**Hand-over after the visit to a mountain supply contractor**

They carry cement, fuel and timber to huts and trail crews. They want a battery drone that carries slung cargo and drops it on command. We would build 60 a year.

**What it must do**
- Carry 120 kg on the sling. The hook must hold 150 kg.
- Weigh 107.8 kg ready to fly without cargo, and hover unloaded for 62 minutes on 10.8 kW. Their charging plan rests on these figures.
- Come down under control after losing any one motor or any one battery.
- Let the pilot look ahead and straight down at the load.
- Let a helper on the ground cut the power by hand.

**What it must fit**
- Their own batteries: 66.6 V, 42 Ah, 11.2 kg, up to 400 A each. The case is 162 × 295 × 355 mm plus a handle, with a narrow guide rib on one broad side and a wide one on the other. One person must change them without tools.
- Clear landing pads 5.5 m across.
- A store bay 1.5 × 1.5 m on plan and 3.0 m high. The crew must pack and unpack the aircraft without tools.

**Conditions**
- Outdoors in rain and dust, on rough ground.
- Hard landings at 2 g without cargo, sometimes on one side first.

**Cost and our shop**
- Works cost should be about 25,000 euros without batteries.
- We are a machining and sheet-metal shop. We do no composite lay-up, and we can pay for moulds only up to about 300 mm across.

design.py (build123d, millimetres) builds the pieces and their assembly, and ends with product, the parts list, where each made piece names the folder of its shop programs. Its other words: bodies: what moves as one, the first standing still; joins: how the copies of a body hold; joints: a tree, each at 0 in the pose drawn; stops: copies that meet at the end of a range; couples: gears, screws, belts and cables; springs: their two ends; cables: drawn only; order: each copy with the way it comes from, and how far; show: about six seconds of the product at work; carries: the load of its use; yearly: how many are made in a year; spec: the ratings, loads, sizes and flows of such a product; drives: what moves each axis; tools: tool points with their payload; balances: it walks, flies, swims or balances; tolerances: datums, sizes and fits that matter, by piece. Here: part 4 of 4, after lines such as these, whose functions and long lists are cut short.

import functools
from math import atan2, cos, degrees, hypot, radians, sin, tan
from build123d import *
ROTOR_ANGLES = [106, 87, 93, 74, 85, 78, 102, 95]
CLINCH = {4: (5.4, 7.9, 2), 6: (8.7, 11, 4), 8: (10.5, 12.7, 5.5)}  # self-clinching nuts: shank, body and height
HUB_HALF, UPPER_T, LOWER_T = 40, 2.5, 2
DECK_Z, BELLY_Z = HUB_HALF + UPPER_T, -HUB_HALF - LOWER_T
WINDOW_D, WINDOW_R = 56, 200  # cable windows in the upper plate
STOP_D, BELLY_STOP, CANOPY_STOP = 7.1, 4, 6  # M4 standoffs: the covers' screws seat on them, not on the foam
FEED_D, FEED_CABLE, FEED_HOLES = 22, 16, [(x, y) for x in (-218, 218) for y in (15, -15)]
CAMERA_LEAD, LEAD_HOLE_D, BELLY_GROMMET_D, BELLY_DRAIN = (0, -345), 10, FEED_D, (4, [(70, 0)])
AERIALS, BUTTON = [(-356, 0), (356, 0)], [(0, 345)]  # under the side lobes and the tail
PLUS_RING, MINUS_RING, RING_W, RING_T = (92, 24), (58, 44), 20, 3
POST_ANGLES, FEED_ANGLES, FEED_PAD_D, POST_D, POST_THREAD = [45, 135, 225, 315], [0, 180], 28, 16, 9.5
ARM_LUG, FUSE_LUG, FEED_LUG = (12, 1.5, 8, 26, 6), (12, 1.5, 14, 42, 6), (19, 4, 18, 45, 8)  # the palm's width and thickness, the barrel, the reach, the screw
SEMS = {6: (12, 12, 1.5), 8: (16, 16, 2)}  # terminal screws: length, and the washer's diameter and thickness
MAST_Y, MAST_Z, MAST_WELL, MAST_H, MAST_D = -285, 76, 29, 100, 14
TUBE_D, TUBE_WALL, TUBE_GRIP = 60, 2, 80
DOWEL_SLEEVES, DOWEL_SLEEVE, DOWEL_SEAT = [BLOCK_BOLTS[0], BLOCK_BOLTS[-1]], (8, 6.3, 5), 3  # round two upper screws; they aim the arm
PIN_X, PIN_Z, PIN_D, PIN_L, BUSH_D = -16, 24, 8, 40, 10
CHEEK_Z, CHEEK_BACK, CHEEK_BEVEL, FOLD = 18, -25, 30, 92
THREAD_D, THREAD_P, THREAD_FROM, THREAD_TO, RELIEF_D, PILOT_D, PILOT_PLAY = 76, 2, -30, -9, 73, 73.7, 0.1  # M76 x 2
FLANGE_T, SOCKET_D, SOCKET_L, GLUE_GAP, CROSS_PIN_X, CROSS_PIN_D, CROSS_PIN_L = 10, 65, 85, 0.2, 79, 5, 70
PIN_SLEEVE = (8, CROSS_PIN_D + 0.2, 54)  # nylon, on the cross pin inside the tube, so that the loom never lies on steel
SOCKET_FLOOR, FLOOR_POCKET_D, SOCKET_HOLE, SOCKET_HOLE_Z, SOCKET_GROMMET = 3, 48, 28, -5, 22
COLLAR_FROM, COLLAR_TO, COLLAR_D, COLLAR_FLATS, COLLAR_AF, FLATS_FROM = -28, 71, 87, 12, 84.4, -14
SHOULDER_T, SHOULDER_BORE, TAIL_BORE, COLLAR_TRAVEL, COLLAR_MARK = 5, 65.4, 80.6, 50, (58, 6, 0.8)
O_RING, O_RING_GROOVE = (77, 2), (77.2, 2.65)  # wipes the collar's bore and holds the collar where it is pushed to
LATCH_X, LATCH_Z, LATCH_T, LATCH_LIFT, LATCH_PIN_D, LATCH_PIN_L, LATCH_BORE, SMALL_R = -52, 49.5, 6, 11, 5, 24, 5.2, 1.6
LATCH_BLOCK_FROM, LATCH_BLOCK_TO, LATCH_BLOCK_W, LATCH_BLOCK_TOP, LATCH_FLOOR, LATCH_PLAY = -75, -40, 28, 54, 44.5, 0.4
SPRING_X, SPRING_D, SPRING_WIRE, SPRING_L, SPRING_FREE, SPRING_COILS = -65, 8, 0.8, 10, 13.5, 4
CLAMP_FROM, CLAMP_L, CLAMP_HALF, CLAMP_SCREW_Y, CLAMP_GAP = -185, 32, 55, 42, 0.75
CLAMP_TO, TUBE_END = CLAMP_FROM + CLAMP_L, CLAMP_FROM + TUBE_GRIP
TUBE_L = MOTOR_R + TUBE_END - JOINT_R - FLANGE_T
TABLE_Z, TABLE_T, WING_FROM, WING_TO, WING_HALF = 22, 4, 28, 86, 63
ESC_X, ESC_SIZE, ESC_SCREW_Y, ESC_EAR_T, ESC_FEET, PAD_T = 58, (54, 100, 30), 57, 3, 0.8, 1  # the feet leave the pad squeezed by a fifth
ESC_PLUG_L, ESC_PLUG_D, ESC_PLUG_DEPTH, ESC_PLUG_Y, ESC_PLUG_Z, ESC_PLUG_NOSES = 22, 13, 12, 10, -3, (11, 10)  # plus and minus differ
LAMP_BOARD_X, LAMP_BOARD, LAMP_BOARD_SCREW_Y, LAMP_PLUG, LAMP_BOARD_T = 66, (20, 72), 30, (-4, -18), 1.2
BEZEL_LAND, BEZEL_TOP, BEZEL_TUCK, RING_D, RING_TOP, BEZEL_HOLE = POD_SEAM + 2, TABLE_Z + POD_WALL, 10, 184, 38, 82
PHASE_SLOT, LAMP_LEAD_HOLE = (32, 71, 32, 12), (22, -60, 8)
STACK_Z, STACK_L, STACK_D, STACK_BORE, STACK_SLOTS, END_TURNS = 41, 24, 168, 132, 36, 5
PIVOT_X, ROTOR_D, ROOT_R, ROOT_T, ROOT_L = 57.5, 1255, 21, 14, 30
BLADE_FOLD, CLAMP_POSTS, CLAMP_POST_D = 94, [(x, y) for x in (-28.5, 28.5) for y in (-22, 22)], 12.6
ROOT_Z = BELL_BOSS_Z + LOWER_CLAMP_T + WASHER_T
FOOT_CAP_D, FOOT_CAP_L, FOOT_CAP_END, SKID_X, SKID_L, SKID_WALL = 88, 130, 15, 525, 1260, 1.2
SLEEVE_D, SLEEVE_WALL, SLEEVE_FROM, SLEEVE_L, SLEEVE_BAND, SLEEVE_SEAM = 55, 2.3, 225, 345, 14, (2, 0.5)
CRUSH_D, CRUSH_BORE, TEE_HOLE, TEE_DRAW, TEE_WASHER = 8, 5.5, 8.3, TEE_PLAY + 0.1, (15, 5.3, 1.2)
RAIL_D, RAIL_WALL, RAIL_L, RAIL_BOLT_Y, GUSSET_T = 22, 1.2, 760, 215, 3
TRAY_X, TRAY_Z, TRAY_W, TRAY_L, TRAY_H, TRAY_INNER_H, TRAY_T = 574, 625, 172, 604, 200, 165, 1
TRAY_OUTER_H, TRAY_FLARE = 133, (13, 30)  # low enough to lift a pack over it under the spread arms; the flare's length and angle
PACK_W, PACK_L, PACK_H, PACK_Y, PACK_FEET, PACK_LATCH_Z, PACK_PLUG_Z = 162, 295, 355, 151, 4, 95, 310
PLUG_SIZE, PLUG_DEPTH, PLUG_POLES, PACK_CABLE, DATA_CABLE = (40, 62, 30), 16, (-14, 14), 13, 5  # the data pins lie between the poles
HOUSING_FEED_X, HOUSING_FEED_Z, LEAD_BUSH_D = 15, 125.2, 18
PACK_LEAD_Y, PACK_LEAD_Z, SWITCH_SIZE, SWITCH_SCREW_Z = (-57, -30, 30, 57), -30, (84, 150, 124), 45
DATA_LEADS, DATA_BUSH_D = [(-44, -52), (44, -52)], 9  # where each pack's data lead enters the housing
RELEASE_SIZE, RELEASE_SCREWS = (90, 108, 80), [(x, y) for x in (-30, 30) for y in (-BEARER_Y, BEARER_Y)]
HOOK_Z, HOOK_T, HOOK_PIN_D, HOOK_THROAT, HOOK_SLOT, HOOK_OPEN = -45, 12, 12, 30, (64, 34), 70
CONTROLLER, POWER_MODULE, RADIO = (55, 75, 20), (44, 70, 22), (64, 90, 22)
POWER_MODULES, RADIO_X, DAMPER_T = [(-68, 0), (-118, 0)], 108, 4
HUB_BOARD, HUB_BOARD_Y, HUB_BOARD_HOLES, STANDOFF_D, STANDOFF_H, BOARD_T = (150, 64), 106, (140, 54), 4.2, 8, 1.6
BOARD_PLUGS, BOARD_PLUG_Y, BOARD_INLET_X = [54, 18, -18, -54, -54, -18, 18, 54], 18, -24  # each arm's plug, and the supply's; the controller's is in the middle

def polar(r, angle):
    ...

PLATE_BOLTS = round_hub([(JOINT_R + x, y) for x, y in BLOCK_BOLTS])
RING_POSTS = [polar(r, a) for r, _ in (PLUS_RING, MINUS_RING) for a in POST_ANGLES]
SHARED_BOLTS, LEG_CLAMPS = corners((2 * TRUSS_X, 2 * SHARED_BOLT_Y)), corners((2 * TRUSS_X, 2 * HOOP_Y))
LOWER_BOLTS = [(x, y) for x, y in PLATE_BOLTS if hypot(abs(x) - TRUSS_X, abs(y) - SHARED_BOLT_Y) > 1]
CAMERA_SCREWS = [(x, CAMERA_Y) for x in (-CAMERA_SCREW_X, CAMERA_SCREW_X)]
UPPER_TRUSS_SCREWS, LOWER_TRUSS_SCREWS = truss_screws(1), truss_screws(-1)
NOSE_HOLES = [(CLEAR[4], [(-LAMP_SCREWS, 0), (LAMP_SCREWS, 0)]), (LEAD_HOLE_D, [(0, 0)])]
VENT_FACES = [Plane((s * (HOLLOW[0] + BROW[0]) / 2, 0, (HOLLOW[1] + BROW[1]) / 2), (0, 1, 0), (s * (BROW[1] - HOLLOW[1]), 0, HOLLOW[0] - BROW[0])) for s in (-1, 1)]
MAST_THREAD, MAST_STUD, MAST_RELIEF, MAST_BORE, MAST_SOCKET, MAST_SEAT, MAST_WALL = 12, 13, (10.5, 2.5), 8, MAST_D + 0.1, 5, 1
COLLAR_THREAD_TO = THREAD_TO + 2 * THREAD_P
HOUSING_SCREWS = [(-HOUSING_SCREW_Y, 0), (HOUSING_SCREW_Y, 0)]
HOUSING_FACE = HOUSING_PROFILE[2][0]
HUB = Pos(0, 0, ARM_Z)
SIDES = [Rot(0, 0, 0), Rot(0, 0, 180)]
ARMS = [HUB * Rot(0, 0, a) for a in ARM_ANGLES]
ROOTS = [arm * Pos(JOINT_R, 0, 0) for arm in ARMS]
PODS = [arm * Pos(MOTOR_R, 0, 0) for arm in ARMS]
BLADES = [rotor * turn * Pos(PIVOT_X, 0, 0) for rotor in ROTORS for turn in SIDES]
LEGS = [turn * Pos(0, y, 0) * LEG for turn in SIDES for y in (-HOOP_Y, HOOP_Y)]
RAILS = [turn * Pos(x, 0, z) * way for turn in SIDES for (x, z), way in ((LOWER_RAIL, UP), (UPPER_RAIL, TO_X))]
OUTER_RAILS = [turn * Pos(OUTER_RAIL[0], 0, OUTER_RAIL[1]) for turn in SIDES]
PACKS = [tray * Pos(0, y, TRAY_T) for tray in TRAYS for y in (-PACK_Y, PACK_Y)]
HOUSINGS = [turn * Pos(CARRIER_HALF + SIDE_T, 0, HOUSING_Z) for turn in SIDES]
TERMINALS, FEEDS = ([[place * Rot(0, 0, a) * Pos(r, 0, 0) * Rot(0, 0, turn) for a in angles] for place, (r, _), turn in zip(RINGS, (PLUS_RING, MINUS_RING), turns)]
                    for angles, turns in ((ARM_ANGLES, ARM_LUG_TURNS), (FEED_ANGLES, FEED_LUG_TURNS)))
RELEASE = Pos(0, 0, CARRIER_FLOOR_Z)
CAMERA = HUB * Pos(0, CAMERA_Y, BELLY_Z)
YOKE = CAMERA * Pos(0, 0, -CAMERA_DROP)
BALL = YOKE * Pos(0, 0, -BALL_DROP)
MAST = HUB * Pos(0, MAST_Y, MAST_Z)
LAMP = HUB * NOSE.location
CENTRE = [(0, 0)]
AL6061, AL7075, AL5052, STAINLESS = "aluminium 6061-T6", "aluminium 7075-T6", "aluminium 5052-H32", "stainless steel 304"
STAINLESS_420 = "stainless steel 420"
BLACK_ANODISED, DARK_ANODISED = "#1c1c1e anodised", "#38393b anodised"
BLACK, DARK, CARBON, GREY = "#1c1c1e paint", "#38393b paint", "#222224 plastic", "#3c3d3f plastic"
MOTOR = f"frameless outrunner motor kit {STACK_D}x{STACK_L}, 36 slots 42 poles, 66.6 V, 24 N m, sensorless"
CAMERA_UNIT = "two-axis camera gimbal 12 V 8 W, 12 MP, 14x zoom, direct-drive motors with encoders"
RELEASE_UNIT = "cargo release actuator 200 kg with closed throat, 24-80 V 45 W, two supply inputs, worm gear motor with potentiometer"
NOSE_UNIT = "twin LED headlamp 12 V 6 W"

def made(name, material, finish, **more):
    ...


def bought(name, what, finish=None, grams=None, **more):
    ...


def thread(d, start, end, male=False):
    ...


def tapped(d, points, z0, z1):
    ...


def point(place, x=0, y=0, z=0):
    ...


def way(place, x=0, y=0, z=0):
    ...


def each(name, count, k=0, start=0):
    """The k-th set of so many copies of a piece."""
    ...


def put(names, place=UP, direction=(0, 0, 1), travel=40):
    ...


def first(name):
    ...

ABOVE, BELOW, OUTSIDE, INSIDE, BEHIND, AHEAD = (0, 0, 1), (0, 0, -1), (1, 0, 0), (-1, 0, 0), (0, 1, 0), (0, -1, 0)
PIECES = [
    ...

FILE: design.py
    made("Lock collar", AL7075, DARK_ANODISED, threads=[thread(THREAD_D, (COLLAR_FROM, 0, 0), (COLLAR_THREAD_TO, 0, 0))]),
    made("Motor mount", AL6061, DARK_ANODISED), made("Clamp cap", AL6061, DARK_ANODISED), made("Pod bezel", "ASA", GREY), made("Pod cover", "ASA", GREY),
    made("Pod lens", "acrylic", "white plastic"), made("Lamp board", "FR4", "white"), made("Thermal pad", "silicone", "grey rubber"),
    made("Stator carrier", AL6061, BLACK_ANODISED), made("Bearing spacer", AL7075, BLACK_ANODISED), made("Motor shaft", STAINLESS, "stainless steel"),
    made("Bell", AL6061, DARK_ANODISED), made("Retainer", STAINLESS, "stainless steel"), made("Lower blade clamp", AL7075, DARK_ANODISED), made("Upper blade clamp", AL7075, DARK_ANODISED),
    made("Blade bush", AL7075, DARK_ANODISED), made("Friction washer", "acetal (POM)", "black plastic"),
    bought("Arm tube", f"carbon fibre tube {TUBE_D} x {TUBE_WALL} x {TUBE_L}, 3K twill", CARBON, 620, material="carbon fibre"),
    bought("Skid", f"carbon fibre tube {TUBE_D} x {SKID_WALL} x {SKID_L}, 3K twill", CARBON, 430, material="carbon fibre"),
    bought("Clockwise blade", "carbon folding propeller blade 49.4 x 19 inch, clockwise", "#58595b plastic", 210, material="carbon fibre"),
    bought("Anticlockwise blade", "carbon folding propeller blade 49.4 x 19 inch, anticlockwise", "#58595b plastic", 210, material="carbon fibre"),
    bought("Stator", MOTOR, "#2b2b2d paint", 1260), bought("Magnet ring", MOTOR, "steel", 485),
    bought("Bearing outer ring", "BEARING 6004"), bought("Bearing inner ring", "BEARING 6004"),  # sealed on both sides
    bought("Bearing wave spring", "wave spring washer 35 x 41 x 0.4, free height 3, 120 N at 1.5", "stainless steel", 1.1, material="stainless spring steel 301"),
    bought("Blade wave spring", "wave spring washer 20 x 28 x 0.4, free height 2.3, 130 N at 1.5", "stainless steel", 1, material="stainless spring steel 301"),
    bought("Blade liner", "PTFE-lined plain bearing bush 16 x 18 x 12", "stainless steel", 4.5, material="stainless steel 316"),
    bought("Speed controller", "potted ESC 18S 78.3 V 120 A, 200 A peak, isolated PWM input", "black paint", 320, material="aluminium"),
    *[bought(f"{pole} plug", f"latching single-pole plug 200 A for 16 mm2, nose {nose}", f"{colour} plastic", 8) for pole, colour, nose in zip(("Plus", "Minus"), ("red", "black"), ESC_PLUG_NOSES)],
    bought("Battery pack", "lithium battery 18S 66.6 V 42 Ah, 10 C peak, with BMS on CAN, protection and thermistor", "#96979a plastic", 11200,
           threads=[thread(6, (TRAY_T - TRAY_W / 2, 0, PACK_LATCH_Z), (TRAY_T - TRAY_W / 2 + 12, 0, PACK_LATCH_Z))]),
    bought("Pack plug", "keyed and latching anti-spark plug, 2 poles 400 A and 4 data pins", "black plastic", 100),
    bought("Thumb screw", "knurled thumb screw M6x10 with locking patch", "black plastic", 12, threads=[thread(6, (0, 0, 0), (0, 0, -10), True)]),
    bought("Power switch", "latching solid-state battery switch 100 V 800 A with pre-charge, fuses, current shunt, voltage sense, CAN hub, stop and hold inputs, and a fused 5 A outlet on the packs' side", "black paint", 560, material="aluminium",
           threads=[thread(4, (0, 0, z), (9, 0, z)) for z in (-SWITCH_SCREW_Z, SWITCH_SCREW_Z)]),
    bought("Flight controller", "flight controller 12 V 5 W with two supply inputs, two CAN ports, three IMUs and two barometers", "#4a4c50 paint", 90),
    bought("Power module", "power module, DC-DC converter 24-100 V to 12 V 5 A, two current-limited outlets", "black paint", 85),
    bought("Radio", "2.4 GHz control and video radio 12 V 10 W with fan and two aerial sockets, paired with the pilot's handset and a hand-held stop", "black plastic", 110),
    bought("Radio aerial", "2.4 GHz dipole aerial, panel type M12x1, with coaxial lead", "black plastic", 25, threads=[thread(12, (0, 0, 0), (0, 0, -10), True)]),
    bought("Stop button", "latching stop button 16 mm, twist to release, 2 breaking contacts 100 V 1 A", "red plastic", 22, threads=[thread(16, (0, 0, 0), (0, 0, -12), True)]),
    bought("Button nut", "panel nut M16x1", "black plastic", 1, threads=tapped(16, CENTRE, 0, 4)),
    bought("Antenna", "GNSS receiver with compass 12 V 1 W", "#2a2a2c plastic", 110, threads=tapped(MAST_THREAD, CENTRE, 0, MAST_STUD + 2)),  # set with thread lock
    bought("Nose lamp", NOSE_UNIT, GREY, 55, threads=tapped(4, NOSE_HOLES[0][1], 0, 6.5)), bought("Nose lens", NOSE_UNIT, "chrome", 4),
    bought("Camera base", CAMERA_UNIT, "#2a2a2c plastic", 130, threads=tapped(4, [(x, 0) for x, _ in CAMERA_SCREWS], 0, -9)),
    bought("Camera yoke", CAMERA_UNIT, "#2a2a2c plastic", 110), bought("Camera ball", CAMERA_UNIT, GREY, 200), bought("Camera lens", CAMERA_UNIT, "#8f97ad plastic", 8),
    bought("Release case", RELEASE_UNIT, "black paint", 550, material="aluminium", threads=tapped(8, RELEASE_SCREWS, 0, 16)),
    bought("Release hook", RELEASE_UNIT, "stainless steel", 220, material="stainless steel"),
    *[bought(f"{name} insulator", f"busbar insulator M6 x {length}, tapped at both ends", "red plastic", grams,
             threads=tapped(6, CENTRE, 0, POST_THREAD) + tapped(6, CENTRE, length, length - POST_THREAD)) for name, (_, length), grams in (("Short", PLUS_RING, 10), ("Long", MINUS_RING, 15))],
    *[bought(name, f"SEMS button head screw M{size}x{SEMS[size][0]} with captive conical washer", "zinc steel", grams, threads=[thread(size, (0, 0, 0), (0, 0, SEMS[size][2] - SEMS[size][0]), True)])
      for name, size, grams in (("Insulator screw", 6, 5), ("Terminal screw", 6, 5), ("Feed screw", 8, 11))],
    bought("Cable lug", "tinned copper cable lug 16 mm2, M6 eye", "tin", 6, material="copper"), bought("Feed lug", "tinned copper cable lug 95 mm2, narrow palm, M8 eye", "tin", 40, material="copper"),
    bought("Arm fuse", "cable limiter fuse 200 A 125 V DC, crimped on 16 mm2, M6 eye", "red plastic", 22, material="copper"),
    bought("Feed nut", "self-clinching nut M8", "zinc steel", 4, threads=tapped(8, CENTRE, -0.9, CLINCH[8][2])),
    *[bought(name, what, "black rubber", grams, material="rubber EPDM") for name, what, grams in (
        ("Feed grommet", f"rubber grommet {FEED_D} x {FEED_CABLE}", 2), ("Arm grommet", f"rubber grommet {SOCKET_HOLE} x {SOCKET_GROMMET}", 3),
        ("Belly grommet", f"rubber grommet {BELLY_GROMMET_D} x {FEED_CABLE}", 2), ("Lead bush", f"strain relief grommet {LEAD_BUSH_D} x {PACK_CABLE}", 1),
        ("Data bush", f"strain relief grommet {DATA_BUSH_D} x {DATA_CABLE}", 0.4))],
    bought("Collar O-ring", "ORING {}x{}".format(*O_RING), "black rubber", material="rubber EPDM"),
    bought("Vent mesh", "water-repellent vent mesh, self-adhesive", "#9a9a9c plastic", 1, material="fabric"),
    bought("Rail plug", f"ribbed tube plug {RAIL_D}", "black plastic", 4, material="TPE"),
    bought("Hinge bush", "plain bearing bush 8 x 10 x 20", "bronze", 5, material="phosphor bronze"),
    bought("Tee washer", "large washer ISO 7093 for M5, {1} x {0} x {2}".format(*TEE_WASHER), "blackened steel", 1.4, material=STAINLESS),
    bought("Pin sleeve", "nylon spacer {} x {} x {}".format(*PIN_SLEEVE), "white plastic", 1.8, material="PA6"),
    bought("Dowel sleeve", "ground dowel sleeve {} x {} x {}".format(*DOWEL_SLEEVE), "stainless steel", 0.8, material=STAINLESS_420),
    *[bought(name, f"hardened dowel pin ISO 8734 {LATCH_PIN_D}x{LATCH_PIN_L} C1", "stainless steel", 3.6, material=STAINLESS_420) for name in ("Latch pin", "Striker pin")],
    bought("Hinge pin", f"hardened dowel pin ISO 8734 {PIN_D}x{PIN_L} C1", "stainless steel", 16, material=STAINLESS_420),
    bought("Cross pin", f"ISO2338 {CROSS_PIN_D}x{CROSS_PIN_L}", "stainless steel"), bought("Standoff", f"STANDOFF M3x{STANDOFF_H}"),
    bought("Belly standoff", f"STANDOFF M4x{BELLY_STOP}"), bought("Canopy standoff", f"STANDOFF M4x{CANOPY_STOP}"), bought("Terminal nut", "CLINCH M6"), bought("Panel nut", "CLINCH M4"),
    bought("Blade bolt", "ISO7380 M8x40", "zinc steel"), bought("Blade washer", "ISO7089 M8", "zinc steel"), bought("Blade nut", "ISO7040 M8", "zinc steel"),  # class 10.9 and 10
    *[bought(name, size, "stainless steel") for size, names in {
        "ISO7380 M3x6": ["Board screw, locking patch", "Bezel screw, locking patch"], "ISO7380 M4x6": ["Belly screw, locking patch", "Nose screw, locking patch", "Panel screw, locking patch"],
        "ISO7380 M4x8": ["Canopy screw, locking patch", "Camera screw, thread lock", "Switch screw, thread lock", "Cover screw, locking patch", "Controller screw, thread lock"],
        "ISO7380 M5x12": ["Tray screw, thread lock"], "ISO7380 M5x16": ["Anti-twist screw, thread lock"],
        "ISO7380 M8x16": ["Release screw, thread lock", "Retainer screw, thread lock"],
        "ISO10511 M4": ["Housing nut"], "ISO7040 M5": ["Tee nut"], "ISO7040 M6": ["Floor nut"], "ISO7040 M8": ["Carrier nut"],
        "ISO4035 M12x1": ["Mast nut, locking patch", "Aerial nut, thread lock"]}.items() for name in names],
    *[bought(name, size, "blackened steel") for size, names in {
        "ISO7380 M6x14": ["Bracket screw, thread lock", "Truss screw, thread lock", "Block screw, thread lock"], "ISO7380 M6x16": ["Floor bolt"], "ISO4762 M6x16": ["Motor screw, thread lock"], "ISO4762 M6x25": ["Cap screw, thread lock"],
        "ISO4762 M6x20": ["Saddle screw, thread lock"], "ISO4762 M5x30": ["Leg screw, thread lock"], "ISO4762 M5x70": ["Short tee bolt"], "ISO4762 M5x80": ["Long tee bolt"], "ISO4762 M4x10": ["Housing screw"], "ISO4762 M8x110": ["Carrier bolt"], "ISO10642 M6x35": ["Clamp screw, thread lock"]}.items() for name in names],
]


def blade_name(k, j):
    return f"{'Anticlockwise' if k % 2 else 'Clockwise'} blade-{k // 2 * 2 + j + 1}"


def arm_bodies(k):
    n = k + 1
    single = ["Arm socket", "Hinge bush", "Arm tube", "Cross pin", "Pin sleeve", "Striker pin", "Arm grommet", "End ring", "Collar O-ring", "Motor mount", "Clamp cap", "Anti-twist screw, thread lock", "Pod bezel", "Pod lens", "Lamp board",
              "Thermal pad", "Speed controller", "Plus plug", "Minus plug", "Pod cover", "Stator carrier", "Stator", "Bearing wave spring"]
    turning = ["Bearing spacer", "Motor shaft", "Bell", "Magnet ring", "Retainer", "Retainer screw, thread lock", "Lower blade clamp", "Upper blade clamp"]
    return {
        f"arm {n}": [f"{name}-{n}" for name in single] + each("Cap screw, thread lock", 2, k) + each("Bezel screw, locking patch", 2, k) + each("Bezel screw, locking patch", 2, k, 16) + each("Controller screw, thread lock", 2, k)
        + each("Cover screw, locking patch", 4, k) + each("Motor screw, thread lock", 4, k) + [f"Bearing outer ring-{n}", f"Bearing outer ring-{n + 8}"],
        f"collar {n}": [f"Lock collar-{n}"], f"latch {n}": [f"Arm latch-{n}"],
        f"rotor {n}": [f"{name}-{n}" for name in turning] + [f"Bearing inner ring-{n}", f"Bearing inner ring-{n + 8}"] + each("Clamp screw, thread lock", 4, k) + each("Blade bush", 2, k)
        + each("Friction washer", 2, k) + each("Friction washer", 2, k, 16) + each("Blade wave spring", 2, k) + each("Blade bolt", 2, k) + each("Blade washer", 2, k) + each("Blade nut", 2, k),
        **{f"blade {n}{'ab'[j]}": [blade_name(k, j), f"Blade liner-{2 * k + j + 1}"] for j in (0, 1)}}


COLLAR_OPEN = 360 * COLLAR_TRAVEL / THREAD_P


def arm_joints(k):
    n, root = k + 1, ROOTS[k]
    return [
        {"name": f"latch {n}", "type": "hinge", "on": "frame", "moves": f"latch {n}", "at": point(root, LATCH_X, 0, LATCH_Z), "axis": way(root, *AHEAD), "range": [0, LATCH_LIFT]},
        # The striker pin lifts the latch's nose as the arm rises, and the latch drops over it: it holds 95 N m, which is 1.5 g on the raised arm; the pin then bears 4.8 kN, and the latch's neck 360 MPa and its notch 980, against a yield of 1200
        {"name": f"fold {n}", "type": "hinge", "on": "frame", "moves": f"arm {n}", "at": point(root, PIN_X, 0, PIN_Z), "axis": way(root, *AHEAD), "range": [0, FOLD],
         "after": {f"latch {n}": LATCH_LIFT, f"lock {n}.turn": COLLAR_OPEN}, "holds_by": [f"Arm latch-{n}", f"Striker pin-{n}"]},
        {"name": f"lock {n}", "type": "turn-slide", "on": f"arm {n}", "moves": f"collar {n}", "at": point(root), "axis": way(root, *OUTSIDE),
         "range": {"slide": [0, COLLAR_TRAVEL], "turn": [0, COLLAR_OPEN]}, "after": {f"latch {n}": LATCH_LIFT}, "holds_by": [f"Arm latch-{n}", f"Lock collar-{n}"]},
        {"name": f"rotor {n}", "type": "hinge", "on": f"arm {n}", "moves": f"rotor {n}", "at": point(PODS[k], z=STACK_Z), "axis": [0, 0, 1]},
        *[{"name": f"blade {n}{'ab'[j]}", "type": "hinge", "on": f"rotor {n}", "moves": f"blade {n}{'ab'[j]}", "at": point(BLADES[2 * k + j], z=ROOT_Z + ROOT_T / 2), "axis": [0, 0, 1],
           "range": [-BLADE_FOLD, BLADE_FOLD], "holds_by": [f"Friction washer-{2 * k + j + 17}", blade_name(k, j)]} for j in (0, 1)]]


def arm_stops(k):
    n = k + 1
    return ([{"joint": f"fold {n}", "at": end, "between": [f"Arm socket-{n}", f"Root bracket-{n}"]} for end in (0, FOLD)]
            + [{"joint": f"latch {n}", "at": end, "between": [f"Arm latch-{n}", f"Latch block-{n}"]} for end in (0, LATCH_LIFT)]
            + [{"joint": f"lock {n}.slide", "at": end, "between": [f"Lock collar-{n}", f"{other}-{n}"]} for end, other in ((0, "Arm socket"), (COLLAR_TRAVEL, "End ring"))]
            + [{"joint": f"blade {n}{'ab'[j]}", "at": end, "between": [blade_name(k, j), f"Upper blade clamp-{n}"]} for j in (0, 1) for end in (-BLADE_FOLD, BLADE_FOLD)])


def arm_joins(k):
    n = k + 1
    return [[f"{a}-{n}", f"{b}-{n}", how] for a, b, how in (
        ("Hinge pin", "Root bracket", "press"), ("Hinge bush", "Arm socket", "press"), ("Arm tube", "Arm socket", "glue"), ("Cross pin", "Arm socket", "press"),
        ("Latch pin", "Latch block", "press"), ("Striker pin", "Arm socket", "press"), ("Arm grommet", "Arm socket", "snap"),
        ("Plus plug", "Speed controller", "press"), ("Minus plug", "Speed controller", "press"),
        ("Arm tube", "Clamp cap", "clamp"), ("Thermal pad", "Motor mount", "glue"), ("Pod lens", "Pod bezel", "glue"),
        ("Stator", "Stator carrier", "glue"), ("Magnet ring", "Bell", "glue"), ("Motor shaft", "Bell", "press"))] + [
        [f"Bearing outer ring-{n + j}", f"Stator carrier-{n}", "glue"] for j in (0, 8)] + [
        [name, f"Root bracket-{n}", how] for piece, how in (("Dowel sleeve", "press"), ("Side gasket", "glue")) for name in each(piece, 2, k)] + [
        [name, blade_name(k, j), "glue"] for j, name in enumerate(each("Blade liner", 2, k))]


def arm_steps(k):
    n, arm = k + 1, ARMS[k]

    def one(name, direction, travel=40):
        return put(f"{name}-{n}", arm, direction, travel)

    def bearing(j, direction):
        return put([f"Bearing outer ring-{n + j}", f"Bearing inner ring-{n + j}"], arm, direction, 20)
    return [
        {"group": f"bell {n}", "steps": [first(f"Bell-{n}"), one("Magnet ring", BELOW), one("Motor shaft", ABOVE, 80)]},
        {"group": f"motor {n}", "steps": [first(f"Stator carrier-{n}"), one("Stator", ABOVE), one("Bearing wave spring", ABOVE, 20), bearing(8, ABOVE), put(f"@bell {n}", travel=60),
                                          one("Bearing spacer", BELOW), bearing(0, BELOW), one("Retainer", BELOW, 10), one("Retainer screw, thread lock", BELOW)]},
        {"group": f"pod {n}", "steps": [first(f"Motor mount-{n}"), one("Pod bezel", ABOVE), one("Lamp board", ABOVE, 20), put(each("Bezel screw, locking patch", 2, k) + each("Bezel screw, locking patch", 2, k, 16)),
                                        one("Pod lens", ABOVE, 20), put(f"@motor {n}"), put(each("Motor screw, thread lock", 4, k), direction=BELOW),
                                        one("Thermal pad", BELOW), one("Speed controller", BELOW), put(each("Controller screw, thread lock", 2, k), direction=BELOW)]},
        # The loom hangs out of the tube's end; its plugs go into the speed controller before the cover goes on.
        put(f"@pod {n}", arm, OUTSIDE, 100), one("Anti-twist screw, thread lock", BELOW), one("Clamp cap", ABOVE), put(each("Cap screw, thread lock", 2, k), travel=70),
        {"put": [f"Plus plug-{n}", f"Minus plug-{n}"], "path": [[(ESC_PLUG_DEPTH + 2) * v for v in way(arm, *INSIDE)], [0, 0, -60]]},
        one("Pod cover", BELOW, 90), put(each("Cover screw, locking patch", 4, k), direction=BELOW, travel=80),
        *[{"group": f"blade {n}{'ab'[j]}", "steps": [first(blade_name(k, j)), put(name, travel=20)]} for j, name in enumerate(each("Blade liner", 2, k))],
        # The propeller is built upside down, so that the springs lie in their pockets.
        {"group": f"propeller {n}", "steps": [first(f"Upper blade clamp-{n}"), *[put(names, direction=BELOW) for names in (
                                                  each("Blade bush", 2, k), each("Blade wave spring", 2, k), each("Friction washer", 2, k, 16), f"@blade {n}a", f"@blade {n}b", each("Friction washer", 2, k))],
                                              one("Lower blade clamp", BELOW), put(each("Blade bolt", 2, k), travel=50),
                                              put(each("Blade washer", 2, k), direction=BELOW), put(each("Blade nut", 2, k), direction=BELOW)]},
        put(f"@propeller {n}"), put(each("Clamp screw, thread lock", 4, k), travel=50)]


def on_sides(name, count, direction, travel=40, start=0):
    """One step for each side of the aircraft; the direction is that of the right side."""
    return [put(each(name, count, s, start), turn, direction, travel) for s, turn in enumerate(SIDES)]


def on_legs(name, count, direction, travel=40, start=0):
    return [put(each(name, count, j, start), leg, direction, travel) for j, leg in enumerate(LEGS)]


def finger_steps(k):
    n, arm = k + 1, ARMS[k]

    def one(name, direction, travel=40):
        return put(f"{name}-{n}", arm, direction, travel)
    return [
        {"group": f"latch {n}", "steps": [first(f"Latch block-{n}"), one("Latch spring", ABOVE, 15), one("Arm latch", ABOVE, 20), one("Latch pin", AHEAD, 30)]},
        put(f"@latch {n}", travel=20), put(each("Block screw, thread lock", 2, k), direction=BELOW, travel=20),
        {"group": f"bracket {n}", "steps": [first(f"Root bracket-{n}"), put(each("Dowel sleeve", 2, k), travel=10)]},
        {"group": f"end ring {n}", "steps": [first(f"End ring-{n}"), one("Collar O-ring", INSIDE, 10)]},
        # The tube is bonded in a jig that holds its anti-twist hole square to the hinge bush. When the bond has cured, the cross pin's hole is drilled and reamed through socket and tube together.
        # The pin goes in on the bench, with the tube still empty; its sleeve is held to it with tongs through the grommet.
        {"group": f"arm {n}", "steps": [first(f"Arm socket-{n}"), one("Hinge bush", AHEAD), one("Striker pin", BEHIND, 50), one("Arm grommet", INSIDE, 60), one("Arm tube", OUTSIDE, 100),
                                        put(f"@bracket {n}", arm, INSIDE, 60), one("Hinge pin", AHEAD, 70), one("Lock collar", OUTSIDE, TUBE_L + 60), put(f"@end ring {n}", arm, OUTSIDE, TUBE_L),
                                        {**one("Pin sleeve", INSIDE, 260), "turn": {"at": point(ROOTS[k], CROSS_PIN_X), "axis": list(ABOVE), "angle": 90}}, one("Cross pin", AHEAD, 80)]},
        put(f"@arm {n}", direction=BELOW, travel=120)]


EIGHT = range(8)
HUB_STEPS = [
    first("Upper plate-1"), put(each("Standoff", 4) + each("Canopy standoff", 8), direction=BELOW), *[step for k in EIGHT for step in finger_steps(k)], put(each("Bracket screw, thread lock", len(PLATE_BOLTS))),
    put(each("Long truss", 2), direction=BELOW, travel=90), put(each("Cross truss", 2), direction=BELOW, travel=90), put(each("Truss screw, thread lock", len(UPPER_TRUSS_SCREWS))),
    # Looms and feeds come with their lugs crimped on, and are laid in now; a cord draws each loom through its pinned arm.
    *[step for j, (bar, post, arm_lug) in enumerate((("Plus", "Short", "Arm fuse"), ("Minus", "Long", "Cable lug"))) for step in (
        {"group": f"{bar} ring", "steps": [first(f"{bar} busbar-1"), put(each("Terminal nut", 8, j) + each("Feed nut", 2, j)), put(each(f"{post} insulator", 4)),
                                           put(each("Insulator screw", 4, j, len(RING_POSTS)), direction=BELOW)]},
        put(f"@{bar} ring", direction=BELOW, travel=80), put(each("Insulator screw", 4, j)), put(each(arm_lug, 8) + each("Feed lug", 2, j), direction=BELOW, travel=70),
        put(each("Terminal screw", 8, j) + each("Feed screw", 2, j), direction=BELOW))],
    {"group": "lower plate", "steps": [first("Lower plate-1"), put(each("Belly standoff", 8)), put(each("Radio aerial", 2) + ["Stop button-1"], direction=BELOW),
                                       put(each("Aerial nut, thread lock", 2) + ["Button nut-1"])]}, put("@lower plate", direction=BELOW),
    put(each("Bracket screw, thread lock", len(LOWER_BOLTS), start=len(PLATE_BOLTS)) + each("Truss screw, thread lock", len(LOWER_TRUSS_SCREWS), start=len(UPPER_TRUSS_SCREWS)), direction=BELOW),
    put(each("Feed grommet", 4), direction=BELOW, travel=15), put("Belly gasket-1", direction=BELOW), put("Belly cover-1", direction=BELOW),
    put("Belly grommet-1", direction=BELOW, travel=15), put(each("Belly screw, locking patch", 8), direction=BELOW),
    *[{"group": f"panel {s + 1}", "steps": [first(f"Carrier panel-{s + 1}"), *[put(each("Panel nut", 2, 2 * s + j), turn, inward, 15) for j, inward in enumerate((INSIDE, OUTSIDE))]]}
      for s, turn in enumerate(SIDES)],
    {"group": "release", "steps": [{"put": ["Release case-1", "Release hook-1"]}]},
    {"group": "carrier", "steps": [
        first("Carrier floor-1"), put("@release", travel=130), put(each("Release bearer", 2), direction=BELOW),
        put(each("Release screw, thread lock", 4), direction=BELOW), *on_sides("Carrier side", 1, OUTSIDE),
        *on_sides("Floor bolt", 4, OUTSIDE), *on_sides("Floor nut", 4, INSIDE, 20), *on_sides("Power switch", 1, OUTSIDE), *on_sides("Switch screw, thread lock", 2, INSIDE, 20),
        *[put(f"@panel {s + 1}", turn, AHEAD, 130) for s, turn in enumerate(SIDES)], *on_sides("Panel screw, locking patch", 4, OUTSIDE, 15)]},
    put("@carrier", direction=BELOW), put(each("Load plate", 4), direction=BELOW, travel=15), put(each("Carrier bolt", 4), direction=BELOW, travel=120), put(each("Carrier nut", 4)),
    # Feeds and pack leads are bolted to the open switches; each housing then slides on along its pack leads, and its notches take the feeds.
    *[step for s, turn in enumerate(SIDES) for step in (
        {"group": f"housing {s + 1}", "steps": [first(f"Switch housing-{s + 1}"), put(each("Lead bush", 4, s) + each("Data bush", 2, s), turn, OUTSIDE, 15),
                                                *[put(f"Rub strip-{2 * s + j + 1}", turn, end, 20) for j, end in enumerate((AHEAD, BEHIND))]]},
        put(f"@housing {s + 1}", turn, OUTSIDE, 100))],
    put(each("Feed grommet", 4, 1), travel=15), *on_sides("Housing screw", 2, OUTSIDE, 20),
    *[{"put": [f"Housing nut-{2 * s + j + 1}"], "path": [point(turn, -40), point(turn, y=2 * y)]} for s, turn in enumerate(SIDES) for j, (y, _) in enumerate(HOUSING_SCREWS)],
    {"put": ["Camera base-1", "Camera yoke-1", "Camera ball-1", "Camera lens-1"], "from": list(BELOW), "travel": 40}, put(each("Camera screw, thread lock", 2))]

HOOP_LEGS = [(0, 3), (1, 2)]

LANDING_STEPS = [
    *[{"group": f"brace {h + 1}", "steps": [first(f"Cross tube-{h + 1}"), *[put(f"Cross socket-{j + 1}", SIDES[j // 2], OUTSIDE) for j in legs]]} for h, legs in enumerate(HOOP_LEGS)],
    *[{"group": f"leg frame {h + 1}", "steps": [first(f"Hoop-{h + 1}"), *[put(f"Leg sleeve-{j + 1}", LEGS[j], BELOW, SLEEVE_FROM + SLEEVE_L) for j in legs],
                                                put(f"@brace {h + 1}", direction=BELOW, travel=400), *[put(f"Tray gusset-{j + 1}", LEGS[j], OUTSIDE) for j in legs]]}
      for h, legs in enumerate(HOOP_LEGS)],
    {"group": "landing frame", "steps": [
        {"put": ["@leg frame 1"]}, put(each("Tray rail", 4) + each("Outer rail", 2), direction=AHEAD, travel=RAIL_L), put("@leg frame 2", direction=BEHIND, travel=200),
        *[put(each("Rail bush", 2, j), rail, travel=30) for j, rail in enumerate(RAILS + OUTER_RAILS)],
        put([f"Rail plug-{j}" for j in (1, 3, 6, 8, 9, 12)], direction=BEHIND), put([f"Rail plug-{j}" for j in (2, 4, 5, 7, 10, 11)], direction=AHEAD),
        *on_legs("Tee half", 1, OUTSIDE), *on_legs("Leg crush sleeve", 2, OUTSIDE, 70), *[put(f"Skid-{s + 1}", LEGS[2 * s], INSIDE, 70) for s in (0, 1)],
        *on_legs("Skid crush sleeve", 2, OUTSIDE, 80), *on_legs("Tee half", 1, INSIDE, start=4), *on_legs("Tee washer", 4, OUTSIDE, 10),
        *on_legs("Short tee bolt", 2, OUTSIDE, 80), *on_legs("Long tee bolt", 2, OUTSIDE, 90), *on_legs("Tee washer", 4, INSIDE, 20, 16), *on_legs("Tee nut", 4, INSIDE, 20),
        put(["Foot cap-1", "Foot cap-4"], direction=AHEAD, travel=FOOT_CAP_L), put(["Foot cap-2", "Foot cap-3"], direction=BEHIND, travel=FOOT_CAP_L)]},
    put(each("Leg saddle", 4), direction=BELOW), put(each("Saddle screw, thread lock", 8), direction=BELOW), put("@landing frame", direction=BELOW, travel=600),
    *[{"put": [f"Leg cap-{j + 1}"], "path": [[0, 0, -40], [0, 2 * y, 0]]} for j, (_, y) in enumerate(LEG_CLAMPS)], put(each("Leg screw, thread lock", 8), direction=BELOW),
    put(each("Blade holder", 8), direction=BELOW, travel=60),
    *[step for s, turn in enumerate(SIDES) for step in (
        {"group": f"tray {s + 1}", "steps": [first(f"Pack tray-{s + 1}"), put(each("Pack guide", 2, s), turn, OUTSIDE),
                                             *[put(f"{name}-{2 * s + j + 1}", turn, end) for name in ("Tray end", "Tray frame") for j, end in enumerate((AHEAD, BEHIND))]]},
        put(f"@tray {s + 1}", turn, (1, 0, 1), 150), put(each("Tray screw, thread lock", 2, 2 * s) + each("Tray screw, thread lock", 2, s, 8)),
        {"put": each("Tray screw, thread lock", 2, 2 * s + 1), "path": [point(turn, 40), [0, 0, 40], point(turn, 2 * TRAY_W)]})]]

AVIONICS_STEPS = [put("Damping pad-1"), put(["Flight controller-1", "Radio-1", "Hub board-1"] + each("Power module", 2)), put(each("Board screw, locking patch", 4))]

CLOSING_STEPS = [
    put(each("Rim gasket", 8) + each("Notch gasket", 8)), *[put(f"Side gasket-{2 * k + j + 1}", ARMS[k], end, 10) for k in EIGHT for j, end in enumerate((AHEAD, BEHIND))],
    # The antenna is plugged and screwed onto the loose mast head, and is faced forward as the head is bonded on.
    {"group": "mast head", "steps": [first("Mast head-1"), put("Antenna-1")]},
    {"group": "canopy", "steps": [first("Canopy-1"), *[put(f"Vent mesh-{j + 1}", face.location, BELOW, 15) for j, face in enumerate(VENT_FACES)],
                                  put("Mast foot-1"), put("Mast plate-1", direction=BELOW), put("Mast nut, locking patch-1", direction=BELOW), put("Mast tube-1"), put("@mast head"),
                                  put(["Nose lamp-1"] + each("Nose lens", 2), LAMP), put(each("Nose screw, locking patch", 2), LAMP, BELOW)]},
    put("@canopy", travel=200), put(each("Canopy screw, locking patch", 8)),
    *[{"put": [f"Battery pack-{j + 1}"], "path": [[0, 0, TRAY_OUTER_H + TRAY_FLARE[0] + 2], [(-1) ** (j // 2) * 2 * TRAY_W, 0, 0]]} for j in range(4)],
    *on_sides("Thumb screw", 2, INSIDE, 20), *[put(f"Pack plug-{j + 1}", pack, INSIDE, 60) for j, pack in enumerate(PACKS)]]


SLACK_FROM, SLACK_TO, SLACK_R, SLACK_QUARTERS, LOOM_Z = -245, -25, 16, 8, -7  # the loom lies in a loose coil with 50 or more of slack; the fold takes 44


def cable(d, colour, *stations):
    """A cable through stations (body, place, point, direction)."""
    return {"d": d, "finish": f"{colour} rubber", "through": [[body, point(place, *p), way(place, *heading)] for body, place, p, heading in stations]}


def lug_end(terminal, size, heading=OUTSIDE):
    return "frame", terminal, (size[3], 0, -size[2] / 2), heading


def hub(p, heading):
    return "frame", HUB, p, heading


def window(k, heading, y=0, x=0):
    """In the upper plate's window at an arm."""
    return "frame", ARMS[k], (WINDOW_R + x, y, HUB_HALF), heading


def arm_cables(k):
    arm, root, pod, body, wires = ARMS[k], ROOTS[k], PODS[k], f"arm {k + 1}", []
    plugs = ESC_X - ESC_SIZE[0] / 2 - ESC_PLUG_L

    def through_arm(y, z, dodge):
        """From the coil of slack in the root bracket through the grommet, under the cross pin's sleeve and along the tube."""
        def coil(t):
            u, v = polar(hypot(y, z - LOOM_Z) + SLACK_R * sin(radians(180 * t)), degrees(atan2(z - LOOM_Z, y)) + 90 * SLACK_QUARTERS * t)
            return Vector(SLACK_FROM + (SLACK_TO - SLACK_FROM) * t, u, LOOM_Z + v)
        turns = [("frame", root, coil(t), coil(t + 0.01) - coil(t - 0.01)) for t in (j / SLACK_QUARTERS for j in range(1, SLACK_QUARTERS))]
        return turns + [("frame", root, (SLACK_TO + 10, y, z), OUTSIDE), (body, root, (FLANGE_T, y, z), OUTSIDE), (body, root, (CROSS_PIN_X, y, dodge), OUTSIDE), (body, pod, (CLAMP_FROM, y, z), OUTSIDE),
                        (body, pod, (TUBE_END, y, z), OUTSIDE)]
    for terminals, size, colour, s in zip(TERMINALS, (FUSE_LUG, ARM_LUG), ("red", "black"), (1, -1)):
        wires.append(cable(8, colour, lug_end(terminals[k], size), ("frame", root, (SLACK_FROM - 10, 4.5 * s, LOOM_Z), OUTSIDE), *through_arm(4.5 * s, LOOM_Z, -15),
                           (body, pod, (plugs, s * ESC_PLUG_Y, ESC_PLUG_Z), OUTSIDE)))
    x, y = BOARD_PLUGS[k], HUB_BOARD_Y + BOARD_PLUG_Y * (1 if k < 4 else -1)
    over = [hub((x, y - 45, 98), AHEAD)] if k > 3 else []
    wires.append(cable(4, "grey", hub((x, y, HUB_HALF + STANDOFF_H + BOARD_T), ABOVE), *over, ("frame", arm, (WINDOW_R - 30, 0, 88), (1, 0, -0.3)), window(k, (0.2, 0, -1), x=-12),
                       *through_arm(0, 1, -8), (body, pod, (plugs, 0, 5), OUTSIDE), (body, pod, (plugs + ESC_PLUG_L, 0, 5), OUTSIDE)))
    for j in (-1, 0, 1):
        x, y = PHASE_SLOT[0] + 9 * j, PHASE_SLOT[1]
        wires.append(cable(8, "black", (body, pod, (ESC_X - 6 + 9 * j, ESC_SIZE[1] / 2, -8), (-0.6, 1, 0)), (body, pod, (x, y, TABLE_Z), (-0.2, 0, 1)), (body, pod, (x - 2, y - 1, STACK_Z - END_TURNS), ABOVE)))
    x, y = LAMP_LEAD_HOLE[:2]
    wires.append(cable(2.5, "grey", (body, pod, (ESC_X - 12, -ESC_SIZE[1] / 2, -4), AHEAD), (body, pod, (33, y - 6, 2), (-1, 0, 0.6)), (body, pod, (x, y, TABLE_Z), ABOVE),
                       (body, pod, (36, -38, 34), (1, 1, 0)), (body, pod, (LAMP_BOARD_X + LAMP_PLUG[0], LAMP_PLUG[1], BEZEL_TOP + LAMP_BOARD_T), (1, 0.3, -1))))
    return wires


def supply_cables():
    wires = []
    for s, turn in enumerate(SIDES):
        housing, deck = HOUSINGS[s], turn * HUB
        for j, y in enumerate(PACK_LEAD_Y):
            plug = [("frame", PACKS[2 * s + j // 2], (x - PACK_W / 2, PLUG_POLES[j % 2], PACK_PLUG_Z), INSIDE) for x in (PLUG_DEPTH, -PLUG_SIZE[0])]
            wires.append(cable(PACK_CABLE, ("black", "red")[j % 2], *plug, ("frame", housing, (HOUSING_FACE + 10, y, PACK_LEAD_Z), INSIDE), ("frame", housing, (SWITCH_SIZE[0], y, PACK_LEAD_Z), INSIDE)))
        for pack, (y, z) in zip(PACKS[2 * s:], DATA_LEADS):
            plug = [("frame", pack, (x - PACK_W / 2, 0, PACK_PLUG_Z), INSIDE) for x in (PLUG_DEPTH, -PLUG_SIZE[0])]
            wires.append(cable(DATA_CABLE, "black", *plug, *[("frame", housing, (x, y, z), INSIDE) for x in (HOUSING_FACE + 10, SWITCH_SIZE[0])]))
        for feeds, (x, y), colour in zip(FEEDS, FEED_HOLES[2:], ("red", "black")):
            wires.append(cable(FEED_CABLE, colour, *[("frame", housing, (HOUSING_FEED_X, y, z), ABOVE) for z in (SWITCH_SIZE[2] / 2, HOUSING_FEED_Z + 3)],
                               ("frame", deck, (x - 27, y, BELLY_Z - 48), (1.6, 0, 1)), ("frame", deck, (x, y, BELLY_Z), ABOVE), ("frame", deck, (x - 49, 0.75 * y, 7), (-1, -y / 110, 0)),
                               *[("frame", deck, (x - 82, 0.8 * y, -4.5), (-1, 0, -0.7))] * (colour == "black"), lug_end(feeds[s], FEED_LUG, INSIDE)))
        wires.append(cable(5, "black", ("frame", housing, (0, 0, -15), INSIDE), ("frame", turn * RELEASE, (28, 0, RELEASE_SIZE[2]), BELOW)))
    return wires


def avionics_cables():
    board, deck, front = HUB_HALF + STANDOFF_H + BOARD_T, DECK_Z + 12, -CONTROLLER[1] / 2
    (inner, _), (outer, _) = POWER_MODULES
    module_end, radio_end = POWER_MODULE[1] / 2, RADIO[1] / 2

    def through_belly(u, v, lane=0):
        """Down from a window, under trusses and rings, and out through the belly grommet; u and v are 1 or -1, and say which quarter of the hub. Lane 1 runs outside lane 0."""
        x, y = polar(5.6, 67.5 - 45 * lane)
        return [hub(((52 + 8 * lane) * u, 165 * v, -28), (-u, -v, 0)), hub(((30 + 7 * lane) * u, 115 * v, -32), (-0.3 * u, -v, 0)), hub(((8 + 7 * lane) * u, (22 - 3 * lane) * v, -27), (-(0.3 + 0.2 * lane) * u, -v, 0)),
                hub((x * u, y * v, BELLY_Z), BELOW), hub((x * u, y * v, BELLY_Z - 20), BELOW)]

    def to_camera(u):
        """From a window beside the nose to the camera's base."""
        return [window(6 if u > 0 else 5, BELOW, 14 * u, 8), hub((60 * u, -235, 22), (-u, -1.5, -0.3)), hub((10 * u, -300, -5), (-0.3 * u, -1, 0)), ("frame", CAMERA, (2.2 * u, 0, 10), BELOW), ("frame", CAMERA, (2.2 * u, 0, 0), BELOW)]

    def service_loop(u):
        """So that the canopy lifts 200 with its leads plugged."""
        return [hub((u * (45 + x), y - 125, deck + 2 * j), (u * y, -x, 0)) for j, (x, y) in enumerate(polar(38, -90 * j) for j in range(5))]
    return [
        cable(4, "red", hub((inner, -module_end, deck), AHEAD), hub((-88, -105, 48), AHEAD), hub((-56, -165, 52), (0.2, -1, 0)), window(5, BELOW, 21), *through_belly(-1, -1), ("frame", HOUSINGS[1], (0, 10, 15), OUTSIDE)),
        cable(4, "red", hub((outer, module_end, deck), BEHIND), hub((-105, 130, 66), (0.2, 1, 0)), window(2, BELOW, -21), *through_belly(-1, 1), ("frame", HOUSINGS[0], (0, 10, 15), OUTSIDE)),
        cable(4, "red", hub((inner + POWER_MODULE[0] / 2, 0, deck), OUTSIDE), hub((-CONTROLLER[0] / 2, 0, deck), OUTSIDE)),
        cable(4, "red", hub((outer, -module_end, deck), AHEAD), hub((-75, -66, deck + 8), OUTSIDE), hub((-22, front, deck), BEHIND)),
        cable(4, "red", hub((inner, module_end, deck), BEHIND), hub((-42, 78, 76), (1, 1.5, 0)), hub((BOARD_INLET_X, HUB_BOARD_Y, board), BELOW)),
        cable(4, "white", hub((0, -front, deck), BEHIND), hub((0, 82, 78), BEHIND), hub((0, HUB_BOARD_Y, board), BELOW)),
        cable(4, "white", hub((CONTROLLER[0] / 2, 0, deck), OUTSIDE), hub((RADIO_X - RADIO[0] / 2, 0, deck), OUTSIDE)),
        cable(3.5, "black", hub((-4, front, deck), AHEAD), *service_loop(-1), hub((-48, -172, 76), (1, -0.7, 0)), hub((0, -225, 58), AHEAD), hub((0, MAST_Y + 16, 46), AHEAD), ("frame", MAST, (0, 0, -MAST_STUD), ABOVE),
              ("frame", MAST, (0, 0, MAST_H + MAST_STUD + 2), ABOVE)),
        cable(3, "black", hub((4, front, deck), AHEAD), *service_loop(1), hub((48, -172, 76), (-1, -0.7, 0)), hub((25, -265, 53), AHEAD), hub((12, -320, 45), (0, -1, -0.6)), ("frame", LAMP, (0, 0, -12), ABOVE), ("frame", LAMP, (0, 0, 0), ABOVE)),
        cable(4, "black", hub((RADIO_X, -radio_end, deck), AHEAD), hub((100, -140, 66), (-0.2, -1, 0)), *to_camera(1)),
        cable(4, "red", hub((outer - 12, -module_end, deck), AHEAD), hub((-106, -140, 66), (0.2, -1, 0)), *to_camera(-1)),
        cable(4, "black", hub((20, front, deck), AHEAD), hub((62, -135, 88), AHEAD), window(6, BELOW, -21), *through_belly(1, -1), ("frame", RELEASE, (3, -3, RELEASE_SIZE[2]), BELOW)),
        *[cable(3, "black", hub((RADIO_X + 20 * u, radio_end * u, deck), (0, u, 0)), *over, window(k, BELOW, -14), hub((245 * u, 48 * u, 26), (u, -0.4 * u, 0)), hub((320 * u, 0, 5), (u, 0, -0.4)),
                hub((x, y, BELLY_Z + 10), BELOW)) for (x, y), u, k, over in zip(AERIALS, (-1, 1), (4, 0), ([hub((0, -78, 78), INSIDE), hub((-150, -66, 70), INSIDE)], [hub((160, 64, 66), OUTSIDE)]))],
        # each switch has a CAN and hold lead of its own from the flight controller, and a loop of its own through one contact of the stop button
        cable(4, "white", hub((20, -front, deck), BEHIND), hub((70, 66, 72), (1, 0.6, 0.2)), hub((92, 140, 70), (-0.1, 1, 0)), window(1, BELOW, 21), *through_belly(1, 1), ("frame", HOUSINGS[0], (0, 34, 15), OUTSIDE)),
        cable(4, "white", hub((-14, front, deck), AHEAD), hub((-50, -76, 84), (-1, -1, 0.3)), hub((-60, -160, 63), (0, -1, -0.2)), window(5, BELOW, 19, 12), *through_belly(-1, -1, 1), ("frame", HOUSINGS[1], (0, -5, 15), OUTSIDE)),
        *[cable(3, "yellow", hub((3 * u, BUTTON[0][1], BELLY_Z + 28), ABOVE), hub((3 * u, 328, 3), AHEAD), hub((28 * u, 235, -24), (0.4 * u, -1, -0.1)), hub((52 * u, 150, -32), AHEAD), *through_belly(u, 1, 1)[1:],
                ("frame", housing, (0, 25 * u, 15), OUTSIDE)) for u, housing in zip((1, -1), HOUSINGS)]]


def every(joint, value):
    return {joint.format(k + 1): value for k in EIGHT}


SPIN = {f"rotor {k + 1}": 1440 if k % 2 else -1440 for k in EIGHT}
BLADES_IN = {f"blade {k + 1}{side_name}": angle for k in EIGHT for side_name, angle in (("a", BLADE_FOLD), ("b", -BLADE_FOLD))}
PARKED = {f"rotor {k + 1}": (91 if k % 2 else 89) - ROTOR_ANGLES[k] for k in EIGHT}  # folded blades lie along their arm

product = {
    "name": "Octocopter heavy transport drone",
    "yearly": 60,
    "pieces": {name: piece for entry in PIECES for name, piece in entry.items()},
    "bodies": {"frame": [], **{name: body for k in EIGHT for name, body in arm_bodies(k).items()},
               "camera yoke": ["Camera yoke-1"], "camera ball": ["Camera ball-1", "Camera lens-1"], "hook": ["Release hook-1"]},
    "joins": [join for k in EIGHT for join in arm_joins(k)]
    + [[name, "Upper plate-1", "press"] for name in each("Standoff", 4) + each("Canopy standoff", 8)] + [[name, "Lower plate-1", "press"] for name in each("Belly standoff", 8)]
    + [[name, f"{bar} busbar-1", "press"] for j, bar in enumerate(("Plus", "Minus")) for name in each("Terminal nut", 8, j) + each("Feed nut", 2, j)]
    + [[name, f"Carrier panel-{s + 1}", "press"] for s in (0, 1) for name in each("Panel nut", 4, s)]
    + [[name, "Upper plate-1", "glue"] for name in ["Damping pad-1", "Radio-1"] + each("Power module", 2) + each("Notch gasket", 8)]
    + [["Flight controller-1", "Damping pad-1", "glue"]] + [[name, "Lower plate-1", "glue"] for name in each("Rim gasket", 8)] + [[name, "Canopy-1", "glue"] for name in each("Vent mesh", 2)]
    + [[f"Rub strip-{j + 1}", f"Switch housing-{j // 2 + 1}", "glue"] for j in range(4)]
    + [["Mast tube-1", name, "glue"] for name in ("Mast foot-1", "Mast head-1")]
    + [[name, "Lower plate-1", "snap"] for name in each("Feed grommet", 4)] + [["Belly grommet-1", "Belly cover-1", "snap"]]
    + [[name, f"Switch housing-{s + 1}", "snap"] for s in (0, 1) for name in each("Lead bush", 4, s) + each("Data bush", 2, s) + each("Feed grommet", 2, s, 4)]
    # the landing frame and the trays are TIG-welded
    + [[f"{name}-{j + 1}", f"Hoop-{1 + (j in (1, 2))}", "weld"] for j in range(4) for name in ("Leg sleeve", "Tray gusset")]
    + [[f"Cross socket-{j + 1}", other, "weld"] for j in range(4) for other in (f"Leg sleeve-{j + 1}", f"Cross tube-{1 + (j in (1, 2))}")]
    + [[f"Tray gusset-{j + 1}", rail, "weld"] for j in range(4) for rail in each("Tray rail", 2, j // 2) + each("Outer rail", 1, j // 2)]
    + [[name, rail, how] for j, rail in enumerate(each("Tray rail", 4) + each("Outer rail", 2)) for piece, how in (("Rail bush", "weld"), ("Rail plug", "press")) for name in each(piece, 2, j)]
    + [[f"Tray end-{j + 1}", other, "weld"] for j in range(4) for other in (f"Pack tray-{j // 2 + 1}", f"Tray frame-{j + 1}")]
    + [[f"Pack guide-{j + 1}", f"Pack tray-{j // 2 + 1}", "weld"] for j in range(4)]
    + [[f"Hoop-{j % 2 + 1}", f"Leg cap-{j + 1}", "clamp"] for j in range(4)]
    + [[name, "Hoop-2", "snap"] for name in each("Blade holder", 8)]
    + [[f"Foot cap-{j + 1}", f"Skid-{j // 2 + 1}", "press"] for j in range(4)]
    + [[f"Pack plug-{j + 1}", f"Battery pack-{j + 1}", "press"] for j in range(4)],
    "joints": [joint for k in EIGHT for joint in arm_joints(k)] + [
        {"name": "camera pan", "type": "hinge", "on": "frame", "moves": "camera yoke", "at": point(YOKE), "axis": [0, 0, 1], "range": [-90, 90]},
        {"name": "camera tilt", "type": "hinge", "on": "camera yoke", "moves": "camera ball", "at": point(BALL), "axis": [1, 0, 0], "range": [-20, 90]},
        {"name": "hook", "type": "hinge", "on": "frame", "moves": "hook", "at": point(RELEASE, z=HOOK_Z), "axis": [0, 1, 0], "range": [0, HOOK_OPEN]}],
    "stops": [stop for k in EIGHT for stop in arm_stops(k)],
    "couples": [{"follows": f"lock {n}.slide", "drive": f"lock {n}.turn", "ratio": THREAD_P / 360, "between": [f"Lock collar-{n}", f"Root bracket-{n}"]} for n in range(1, 9)],
    "springs": [{"copy": f"Latch spring-{k + 1}", "from": ["frame", point(root, SPRING_X, 0, LATCH_BLOCK_TOP - SPRING_L)], "to": [f"latch {k + 1}", point(root, SPRING_X, 0, LATCH_BLOCK_TOP)]} for k, root in enumerate(ROOTS)],
    # Each rotor lifts 56 kgf at 2800 rpm and 36 N m, and hovers the rated load at 2100 rpm and 20.2 N m. Torques and speeds of all drives are estimates
    "drives": [{"joint": f"rotor {n}", "by": [f"Stator-{n}", f"Magnet ring-{n}"], "rated": 24, "peak": 36, "speed": 16800, "brake": False} for n in range(1, 9)] + [
        {"joint": "camera pan", "by": ["Camera base-1", "Camera yoke-1"], "rated": 0.1, "peak": 0.25, "speed": 90, "brake": False},
        {"joint": "camera tilt", "by": ["Camera yoke-1", "Camera ball-1"], "rated": 0.1, "peak": 0.25, "speed": 90, "brake": False},
        {"joint": "hook", "by": ["Release case-1", "Release hook-1"], "rated": 35, "peak": 50, "speed": 30, "brake": True}],
    "tools": [{"on": "Release hook-1", "at": point(RELEASE, z=HOOK_Z - HOOK_THROAT), "payload_kg": 120}],
    "carries": [{"on": ["Release hook-1"], "newtons": 1470}],
    "balances": True,
    # Rails: 66.6 V from four packs in parallel: 610 A in hover at the rated load, and 1456 A for seconds at full thrust, which is 364 A in each pack's plug (400 A, 50 mm2).
    #        Each side's two packs meet in a fused switch (800 A; 728 A at full thrust, 610 A if it hovers alone), then 95 mm2 to the busbar rings.
    #        12 V twice, 3 A in all: each power module hangs on the outlet of one switch, on the packs' side, and has a lead of its own to the flight controller.
    # Each motor: its speed controller (120 A, 200 A peak; 182 A at full thrust) by three phase leads of 16 mm2; 16 mm2 plus and minus from the rings, through its own 200 A fuse, to plugs in the pod.
    #        Its throttle is a PWM line of its own, from the flight controller over the hub board into the arm's grey lead.
    # Pod lamps: the inner power module's second outlet, the hub board's lamp switch and a resettable fuse for each arm; the grey lead passes them through the speed controller.
    # Headlamp, antenna and radio: a limited outlet each of the flight controller. Camera: the outer power module's second outlet; only its video and commands go to the radio. Aerials: the radio, by coaxial leads.
    # Release: 66.6 V from the outlets of both switches, its command and position by the lead from the flight controller.
    # Batteries: each pack's BMS sends cell voltages, current, temperature, charge and its warnings over the plug's data pins and its own data lead to the switch's CAN hub.
    #        Each switch adds its shunt's current and its voltage, and reports over its white lead. The flight controller passes all to the handset, warns at 30% of charge, returns at 20% and lands at 10%.
    #        It holds the draw to 400 A for each pack that still gives current: three packs lift 1.56 times the take-off weight, and two 1.19 times.
    # Start: a plugged pack powers the avionics alone. With the stop button out, the flight controller closes each switch on the pilot's arming command, and the switch latches.
    # In flight: the flight controller also holds both switches by the hold core of their white leads, and a held switch ignores its stop loop and any order to open. Silence on a white lead opens nothing,
    #        and the radio has no lead to a switch: if it or its link fails, the aircraft returns and lands. It takes two faults to open one switch, and the other then carries the hover.
    # Stop: on the ground, rotors turning or not, the hold is off and the stop button opens both switches, each by its own contact and yellow lead.
    #        The handset's motor cut is a two-hand command to the flight controller, which stops the speed controllers.
    #        The helper's hand-held radio stop goes to the flight controller too. On the ground it stops the speed controllers and opens both switches over their white leads; in flight it is ignored.
    "cables": [wire for k in EIGHT for wire in arm_cables(k)] + supply_cables() + avionics_cables(),
    "order": HUB_STEPS + LANDING_STEPS + AVIONICS_STEPS + [step for k in EIGHT for step in arm_steps(k)] + CLOSING_STEPS,
    "show": [
        {"move": {**BLADES_IN, **PARKED, **every("latch {}", LATCH_LIFT)}, "seconds": 0.5},
        {"move": every("lock {}.turn", COLLAR_OPEN), "seconds": 0.5},
        {"move": every("fold {}", FOLD), "seconds": 0.9},
        {"move": every("latch {}", 0), "seconds": 0.2},
        {"move": every("latch {}", LATCH_LIFT), "seconds": 0.2},
        {"move": every("fold {}", 0), "seconds": 0.9},
        {"move": {**dict.fromkeys(BLADES_IN, 0), **every("lock {}.turn", 0)}, "seconds": 0.6},
        {"move": every("latch {}", 0), "seconds": 0.2},
        {"light": True, "seconds": 0.3},
        {"move": {**SPIN, "camera pan": 30, "camera tilt": 80, "hook": HOOK_OPEN}, "seconds": 2.4, "steady": True}],
    "tolerances": {"together": [["Upper plate", "Root bracket"], ["Arm socket", "End ring"]]},
    "spec": {"size": [None, None, 1400], "grams": 107800, "volts": 66.6, "watts": 10800, "run_hours": 1.03, "use": "aircraft, outdoor", "rpm": 2100},
}
